We run hygienic pipework for small breweries, dairies and pilot plants, joined with quick clamps.
Many valves, gauges and pumps we buy have threaded ends, so we need a clamp ferrule to female thread adapter.

1. **Volume and price:** 20,000 a year, sold singly as a mid-priced fitting.
2. **Clamp end:** mates with 50.5 mm clamp ware for 1 inch tube (DIN 32676 series C). Flange 50.5 mm, rim 2.85 mm thick, back cone 20 degrees, bore 22.1 mm, half-round gasket groove of 1.6 mm radius on a 43.5 mm circle. Customers supply gasket and clamp. The clamp presses the faces together with about 2.3 kN.
3. **Thread end:** takes right-hand R3/4 tapered male fittings (ISO 7-1), wound with PTFE tape. The longest reaches 16.3 mm in.
4. **Pressure:** 25 bar working, 30 bar in a water test, without lasting deformation.
5. **Tightening:** fitters apply up to 35 N m. They carry spanners and strap wrenches with 25 mm straps.
6. **Size:** no longer than 45 mm, because skids are tightly packed.
7. **Mass:** no more than 150 g, because it often hangs on light tubing.
8. **Cleaning:** hot water, caustic and ethanol in place, and steam at 135 °C. The coldest duty is -20 °C. No chlorine cleaners are used. The outside is wiped down daily.
9. **Hygiene:** the sealing face and the bore must be Ra 0.8 micron or finer. Liquid must drain out when the line stands upright, whichever end is up.
10. **Setting:** a gauge or valve must be able to face any direction once the thread is tight.

The designer's answer:

**1. What loads the fitting**

Nothing moves, so three loads size it: water pressure, the clamp, and the tapered male wedging in the thread.

- At the 30 bar test, pressure normally acts only on the 22.1 mm bore: 3.0 MPa × 384 mm² = 1.15 kN. The clamp's 2.3 kN covers that.
- If liquid creeps across the face to the gasket's bead, it acts on the 43.5 mm circle: 3.0 × 1,486 mm² = 4.46 kN. I check the flange for this case with the clamp load added, 6.76 kN. The clamp's 2.3 kN alone doesn't cover it, so the joint's tightness stays open.
- The 35 N m of tightening stretches the threaded end like a ring. This load sets the barrel's diameter.

**2. One piece, without a seam**

A ferrule welded to a threaded socket would use less metal. But its seam lies in the wetted bore and must be dressed and pickled, and the heat can warp a sealing face that I want flat within 0.03 mm. One solid body avoids all of that.

The material is stainless steel 304. It withstands hot water, caustic, ethanol and steam, and yields at about 205 MPa at room temperature, less when steamed. A molybdenum grade would resist chlorides better, but the brief excludes chlorine cleaners and asks for a middle price.

**3. A clamp end fixed by its mates**

The flange, rim, cone, groove and bore follow the standard. My own choices here are the edges:

- The groove's lips are broken by 0.2 mm, so that they don't cut the gasket.
- The bore's edge is broken by only 0.1 mm. That removes the burr without leaving a notch beside the gasket.
- Between those edges lies a flat sealing land 8.8 mm wide.
- The rim's corners are rounded to 0.4 mm.

The groove leaves the flange 2.52 mm thick at its deepest point. If the clamp bears right at the edge of the cone, its lever to that section is 3.24 mm. Bending is 6 × 6,760 N × 3.24 / (136.7 × 2.52²) = about 151 MPa. With groove, rim and cone angle at their limits, 2.29 mm is left and the stress is about 183 MPa, still below the 205 MPa yield at room temperature.

There is no key or stop, so the adapter can be clamped at any angle.

**4. Sealing in the thread**

The mates are taped tapered males, so the seal forms on the flanks. A seat for a washer would need a wider mouth and would serve no fitting in the brief.

The female thread can be tapered or parallel. A tapered one spreads the contact over more turns, but needs a tapered core. I choose the parallel Rp3/4: 26.44 mm over the roots, 24.2 mm core, 1.814 mm pitch. It is bored and threaded straight. The price is that the male wedges hardest in the turns near the mouth.

The groove keeps its full depth to 17.2 mm from the mouth, 0.9 mm beyond the longest male. Behind that it fades into the core over 1.1 mm. A relief groove would give the tool easier room, but would be a ring-shaped pocket for residue.

A 45 degree lead-in starts at 27 mm, wider than the thread's roots, and guides the male into the first turn.

**5. A barrel thick enough to be wedged**

The barrel is 32 mm in diameter, which leaves 2.78 mm of wall over the thread roots.

- Pressure: 3.0 × 26.44 / (2 × 2.78) = 14 MPa of hoop stress at the test.
- Wedging: I estimate 54 to 122 MPa at 40 N m, depending on the tape's friction and the length of contact. Scaled to 35 N m, that is 48 to 106 MPa. With the pressure added, the worst is about 106 + 14 = 120 MPa. A full 1.5 turns past hand tight may take 40 N m, which with the pressure gives up to 136 MPa. These are estimates, so fitters must stop at 35 N m.

At 135 °C the steel yields at only about 155 MPa, which the estimate for the 32 mm barrel stays below. A 30 mm barrel would have 1.78 mm of wall, and its wedging alone could reach 106 × 2.78 / 1.78 = 166 MPa at 35 N m, 11 MPa too much. A 34 mm barrel would add about 26 g and break the 150 g limit.

The mass also limits the length. At 40 mm the body would weigh about 150 g, right at the limit; at 38 mm it weighs about 143 g.

**6. Round outside, for a strap**

A hexagon would suit spanners. With the same wall it measures 32 mm across flats and 37 mm across corners, and it adds milling and six edges to polish and wipe. Fitters already carry strap wrenches, so the barrel stays round.

The strap helps to set the length. The neck fillet ends 8.0 mm from the sealing face, so a 25 mm strap needs a body of at least 34 mm. At 38 mm there are 29.7 mm of straight barrel, which also give a collet a good grip.

The neck fillet is 2.5 mm, larger than a turning tool's nose, and leaves the clamp cone straight from 35.3 mm diameter outwards.

**7. No ledge in the bore**

The thread's core is 2.1 mm wider than the bore. A square step between them would hold liquid whenever the flange points down. A cone of 10 degrees a side joins them over 6 mm instead.

**8. Turned from bar**

The piece is round, so turning suits it; only the gasket groove needs a face-grooving tool or a mill. A 52 mm bar clears the flange. Each piece uses 42 mm, about 700 g, so 80% becomes chips.

Forging or casting would save metal, and casting may cost a little less. Both need tooling, heat treatment, pickling and a first grip on the thin rim, and a casting may open pores in the polished faces. Bar bought solution annealed avoids these steps.

**Making it**

1. On the bar: face the mouth; turn barrel, fillet, cone and rim; drill, bore and thread; part off. Barrel and rim come from one chucking, so they run true to each other.
2. Grip the barrel in a collet; turn the sealing face and its edges.
3. Grip the barrel again; mill the gasket groove with ball mills narrower than the groove. A shop with a face-grooving form tool can plunge it in step 2.
4. Polish, keeping the sealing face flat.
5. Degrease, passivate, rinse and dry.
6. Check the thread with a plug gauge, the groove and cone with a profile gauge, and the roughness.

**Fitting it on site**

There are no bought parts inside the product. Gasket, clamp and male fitting are the customer's.

1. Tape the male fitting and screw the adapter on by hand.
2. Tighten with a strap wrench. Stop at 1.5 turns past hand tight or 35 N m, whichever comes first.
3. Seat the gasket, turn the assembly to the wanted direction, and close the clamp.
4. Raise the pressure slowly and look at both joints.

**Check against the brief**

| Need | Verdict |
|---|---|
| 1. Volume and price | Bar turning suits 20,000 a year; price not shown: bar, turning and polishing must be quoted before release |
| 2. Clamp end | Met: every given size is kept |
| 3. Thread end | Met: the thread starts to fade 17.2 mm in, beyond the tip of a 16.3 mm male |
| 4. Pressure | Flange met by calculation: about 183 MPa at the worst tolerances, below the 205 MPa yield. Threaded end to be tested: the pressure's 14 MPa adds to the wedging, up to about 120 MPa. Tightness of the joints to be tested with the customer's clamp, which must be rated for 30 bar: 2.3 kN falls short of 4.46 kN if liquid creeps to the bead |
| 5. Tightening | Strap fits: 29.7 mm of barrel. 35 N m not shown yet: I estimate up to about 120 MPa with the pressure, below the 155 MPa at which the steamed steel yields, but slippery tape can raise it; to be worked out for such tape and tested, also with steam |
| 6. Length | Met: 38 mm, of 45 mm allowed |
| 7. Mass | Met: about 143 g, of 150 g allowed |
| 8. Cleaning and temperature | Met by the steel, which also stays tough at -20 °C; the gasket must suit the temperature too. Missed in the thread, which cleaning in place does not fully reach |
| 9. Finish and draining | Ra 0.8 is specified for face and bore, to be measured. The bore has no ledge, but draining is missed with the thread end down: a little liquid stays around the male's tip, above the seal. No taped thread avoids this, so I ask the buyer: can the thread end always point up, and can the adapter be unscrewed for cleaning? |
| 10. Setting | Met: no key |

**Trade-offs I accept**

- Wetted threads trap residue. For a thorough cleaning the adapter must be unscrewed and brushed. This one isn't settled until the buyer agrees.
- In a level line, about 1 mm of liquid stays in the thread's core.
- Bleach and strong chlorides will pit the steel.
- An ordinary spanner finds no grip.

**Still open**

Four points hold up the release:

- Very slippery tape can make the first thread turns yield and bed in, so the wedging must first be worked out for it and the barrel tested at 35 N m, also with steam.
- The buyer must answer the question on draining and cleaning the thread.
- The buyer must name a clamp rated for the 30 bar test, and the joints must be shown tight with it.
- The price must be quoted.

design.py (build123d, millimetres) builds the pieces and their assembly, and ends with product, the parts list, where each made piece names the folder of its shop programs. Its other words: bodies: what moves as one, the first standing still; order: each copy with the way it comes from, and how far; stands: false if it is held, hung or bolted down; mounted: what a wall, door or bench holds; part_of: the larger machine; yearly: how many are made in a year; spec: the ratings, loads, sizes and flows of such a product; tolerances: datums, sizes and fits that matter, by piece.

FILE: design.py
"""Sanitary adapter: 50.5 clamp ferrule for 1 inch tube to Rp3/4 female pipe thread, in one piece of stainless steel."""

from math import ceil, cos, radians, tan

from build123d import *


# Clamp end: tri-clamp 50.5 for 1 inch tube, 25.4 x 1.65 (DIN 32676 series C)
FLANGE_D = 50.5
RIM = 2.85
BACK_ANGLE = 20
RIM_R = 0.4
GROOVE_D = 43.5  # circle of the gasket groove
GROOVE_R = 1.6  # half-round seat of the gasket's bead
GROOVE_BREAK = 0.2  # on both lips, so that they don't cut the gasket
BORE_D = 22.1  # flush with the 1 inch gasket and the opposite ferrule
BORE_BREAK = 0.1  # only takes the burr off, and leaves no notch beside the gasket

# Barrel
LENGTH = 38
BARREL_D = 32
NECK_R = 2.5
EDGE_BREAK = 0.3
CORE_LENGTH = 20  # from the mouth to the cone that leads into the bore
CONE_ANGLE = 10  # a side, so that flushing meets no ledge

# Threaded end: Rp3/4 female (ISO 7-1), right hand; a coarse helix, open to view in the mouth
# It seals in the thread, on a tapered R3/4 male with PTFE tape; the narrow mouth carries no washer
THREAD_D = 26.44  # BSP rather than NPT, which has the same pitch
CORE_D = 24.2
PITCH = 1.814
THREAD_ANGLE = 55
ROOT_FLAT = 0.3
TURNS = 9.5  # at full depth, so that the longest R3/4 male, 16.3, seals before the run-out
RUN_OUT_ANGLE = 45  # behind them the groove fades into the core
MOUTH_D = 27  # where the 45 degree lead-in meets the end face

# Use
BAR = 25  # working pressure, with a clamp rated for it
CELSIUS = [-20, 135]  # set by the gasket
MAKE_UP = 4.5 * 360  # degrees, until a taped R3/4 male is hand tight
TIGHT = MAKE_UP + 1.5 * 360  # after the wrench turns, which wedge it in the thread

NECK_Z = RIM + (FLANGE_D - BARREL_D) / 2 * tan(radians(BACK_ANGLE))
CORE_Z = LENGTH - CORE_LENGTH
BORE_Z = CORE_Z - (CORE_D - BORE_D) / 2 / tan(radians(CONE_ANGLE))
LEAD_IN = (MOUTH_D - CORE_D) / 2
THREAD_DEPTH = (THREAD_D - CORE_D) / 2
THREAD_END = LENGTH - TURNS * PITCH
AXIS_Z = FLANGE_D / 2
SEAL_LAND = [(BORE_D + GROOVE_D) / 4, 0, 0]
FINGERS = [BARREL_D / 2, -LENGTH / 2, AXIS_Z]


def corner(sketch, d, z):
    """The corner of a half section at that diameter and height."""
    return sketch.vertices().sort_by_distance((d / 2, z, 0))[0]


def thread_groove(cone):
    """One turn of the thread's groove, up from z = 0; on a negative cone it draws in toward the axis."""
    root, depth = THREAD_D / 2, THREAD_DEPTH + 0.1
    half = ROOT_FLAT / 2 + depth * tan(radians(THREAD_ANGLE / 2))
    with BuildPart() as groove:
        with BuildLine() as helix:
            Helix(PITCH / cos(radians(cone)), PITCH, root, cone_angle=cone)
        with BuildSketch(Plane.XZ):
            Polygon((root, -ROOT_FLAT / 2), (root, ROOT_FLAT / 2), (root - depth, half), (root - depth, -half), align=None)
        sweep(path=helix.line, is_frenet=True)
    return groove.part


def make_body():
    """The axis is Z, with the sealing face on z = 0."""
    turn, run_out = thread_groove(0), thread_groove(-RUN_OUT_ANGLE)
    with BuildPart() as body:
        # Flange, clamp cone and barrel, with the thread's core, the bore and the gasket groove
        with BuildSketch(Plane.XZ) as wall:
            Polygon((BORE_D / 2, 0), (FLANGE_D / 2, 0), (FLANGE_D / 2, RIM), (BARREL_D / 2, NECK_Z), (BARREL_D / 2, LENGTH),
                    (CORE_D / 2, LENGTH), (CORE_D / 2, CORE_Z), (BORE_D / 2, BORE_Z), align=None)
            fillet(corner(wall, BARREL_D, NECK_Z), NECK_R)
            fillet([corner(wall, FLANGE_D, 0), corner(wall, FLANGE_D, RIM)], RIM_R)
            chamfer(corner(wall, BARREL_D, LENGTH), EDGE_BREAK)
            chamfer(corner(wall, CORE_D, LENGTH), LEAD_IN)
            chamfer(corner(wall, BORE_D, 0), BORE_BREAK)
            with Locations((GROOVE_D / 2, 0)):
                Circle(GROOVE_R, mode=Mode.SUBTRACT)
            chamfer([corner(wall, GROOVE_D + side * 2 * GROOVE_R, 0) for side in (-1, 1)], GROOVE_BREAK)
        revolve(axis=Axis.Z)

        # Thread: one turn of its groove, repeated at each pitch and out through the mouth, and the run-out behind it
        for k in range(ceil(TURNS)):
            add(Pos(0, 0, THREAD_END + k * PITCH) * turn, mode=Mode.SUBTRACT)
        add(Location((0, 0, THREAD_END), (180, 0, 0)) * run_out, mode=Mode.SUBTRACT)
    return body.part


if __name__ == "__main__":
    assembly = Compound(children=[
        Location((0, 0, AXIS_Z), (90, 0, 225)) * make_body(),  # Body-1
    ])

product = {
    "name": "Tri-clamp ferrule to female thread adapter",
    "yearly": 20000,
    # The thread is cut as a true helix, and listed here at its nominal size
    "pieces": {"Body": {"folder": "body", "material": "stainless steel 304", "finish": "polished stainless steel",
                        "threads": [{"male": False, "d": THREAD_D, "pitch": PITCH, "from": [0, 0, LENGTH], "to": [0, 0, THREAD_END]}]}},
    "bodies": {"body": ["Body-1"]},
    "order": [{"put": ["Body-1"]}],
    "stands": False,
    "mounted": ["Body-1"],  # held by the line's clamp and male fitting, not by a wall or bench
    "part_of": "sanitary pipe line",
    "tolerances": {"Body": {
        "general": "ISO 2768-mK",
        "datums": [SEAL_LAND, [FLANGE_D / 2, 0, RIM / 2]],
        "features": [{"at": SEAL_LAND, "place": 0.03, "ra": 0.8},
                     {"at": [FLANGE_D / 2, 0, RIM / 2], "size": [-0.15, 0.15]},
                     {"at": [BORE_D / 2, 0, BORE_Z / 2], "size": "H11", "position": 0.1, "ra": 0.8},
                     {"at": [CORE_D / 2, 0, CORE_Z + 0.5], "size": [-0.1, 0.05], "ra": 0.8}],
        # Limits of the faces that are neither flat nor cylindrical
        "notes": [f"Gasket groove: circle {GROOVE_D} +-0.1, depth {GROOVE_R} +-0.1 from A, position 0.1 to B, Ra 0.8",
                  f"Clamp cone: {BACK_ANGLE} +-0.5 degrees, {RIM} +-0.1 from A at the rim, Ra 1.6",
                  "Cone between core and bore: Ra 0.8",
                  "Thread: Rp3/4 to the ISO 7-2 plug gauge, free of burrs"]}},
    "spec": {
        "size": [FLANGE_D, LENGTH, FLANGE_D],
        "grams": 143,
        "mates": [["Body-1", "tri-clamp 50.5"], ["Body-1", "Rp3/4"]],
        "wetted": ["Body-1"],
        "meets": ["water", "ethanol", "autoclave"],
        "range_c": CELSIUS,
        "celsius": CELSIUS,
        "use": "wet",
        "bar": BAR,
        "loads": [{"in": "Body-1", "bar": BAR}],
        "flows": [{"of": "water", "bar": BAR, "in": [0, -1, AXIS_Z], "out": [0, 1 - LENGTH, AXIS_Z], "bore": BORE_D}],
        # Gasket, clamp and male fitting are sold apart, so turning the clamp's wing nut (3 N m) is no act here
        "acts": [
            {"act": "lift", "mate": "bench", "from": 0, "to": 50, "grip": "Body-1", "at": FINGERS,
             "by": ["weight"], "curve": [[0, 0], [1, 1.2], [50, 1.2]], "source": "worked"},
            {"act": "screw on by hand", "mate": "R3/4 taper male fitting", "from": 0, "to": MAKE_UP, "grip": "Body-1", "at": FINGERS,
             "by": ["thread friction", "PTFE tape in the thread"],
             "curve": [[0, 0], [90, 50], [MAKE_UP - 540, 300], [MAKE_UP, 2000]], "source": "estimated"},
            {"act": "tighten with strap wrench", "mate": "R3/4 taper male fitting", "from": MAKE_UP, "to": TIGHT, "grip": "Body-1", "at": FINGERS,
             "by": ["wedging of the taper", "PTFE tape in the thread"],
             "curve": [[MAKE_UP, 2000], [TIGHT - 270, 15000], [TIGHT, 40000]], "source": "estimated"},
            {"act": "seat on gasket for clamping", "mate": "tri-clamp 50.5", "from": 0, "to": 5, "grip": "Body-1", "at": FINGERS,
             "by": ["gasket bead in the groove"], "curve": [[0, 0], [5 - GROOVE_R, 0], [4.6, 3], [5, 10]], "source": "estimated"},
            {"act": "pull off gasket once unclamped", "mate": "tri-clamp 50.5", "from": 5, "to": 0, "grip": "Body-1", "at": FINGERS,
             "by": ["adhesion of the gasket"], "curve": [[5, 0], [4.7, 15], [4, 2], [5 - GROOVE_R, 0], [0, 0]], "source": "estimated"},
            {"act": "loosen with strap wrench and unscrew", "mate": "R3/4 taper male fitting", "from": TIGHT, "to": 0, "grip": "Body-1", "at": FINGERS,
             "by": ["wedging of the taper", "PTFE tape in the thread"],
             "curve": [[TIGHT, 30000], [TIGHT - 270, 5000], [MAKE_UP, 500], [90, 50], [0, 0]], "source": "estimated"},
        ],
    },
}
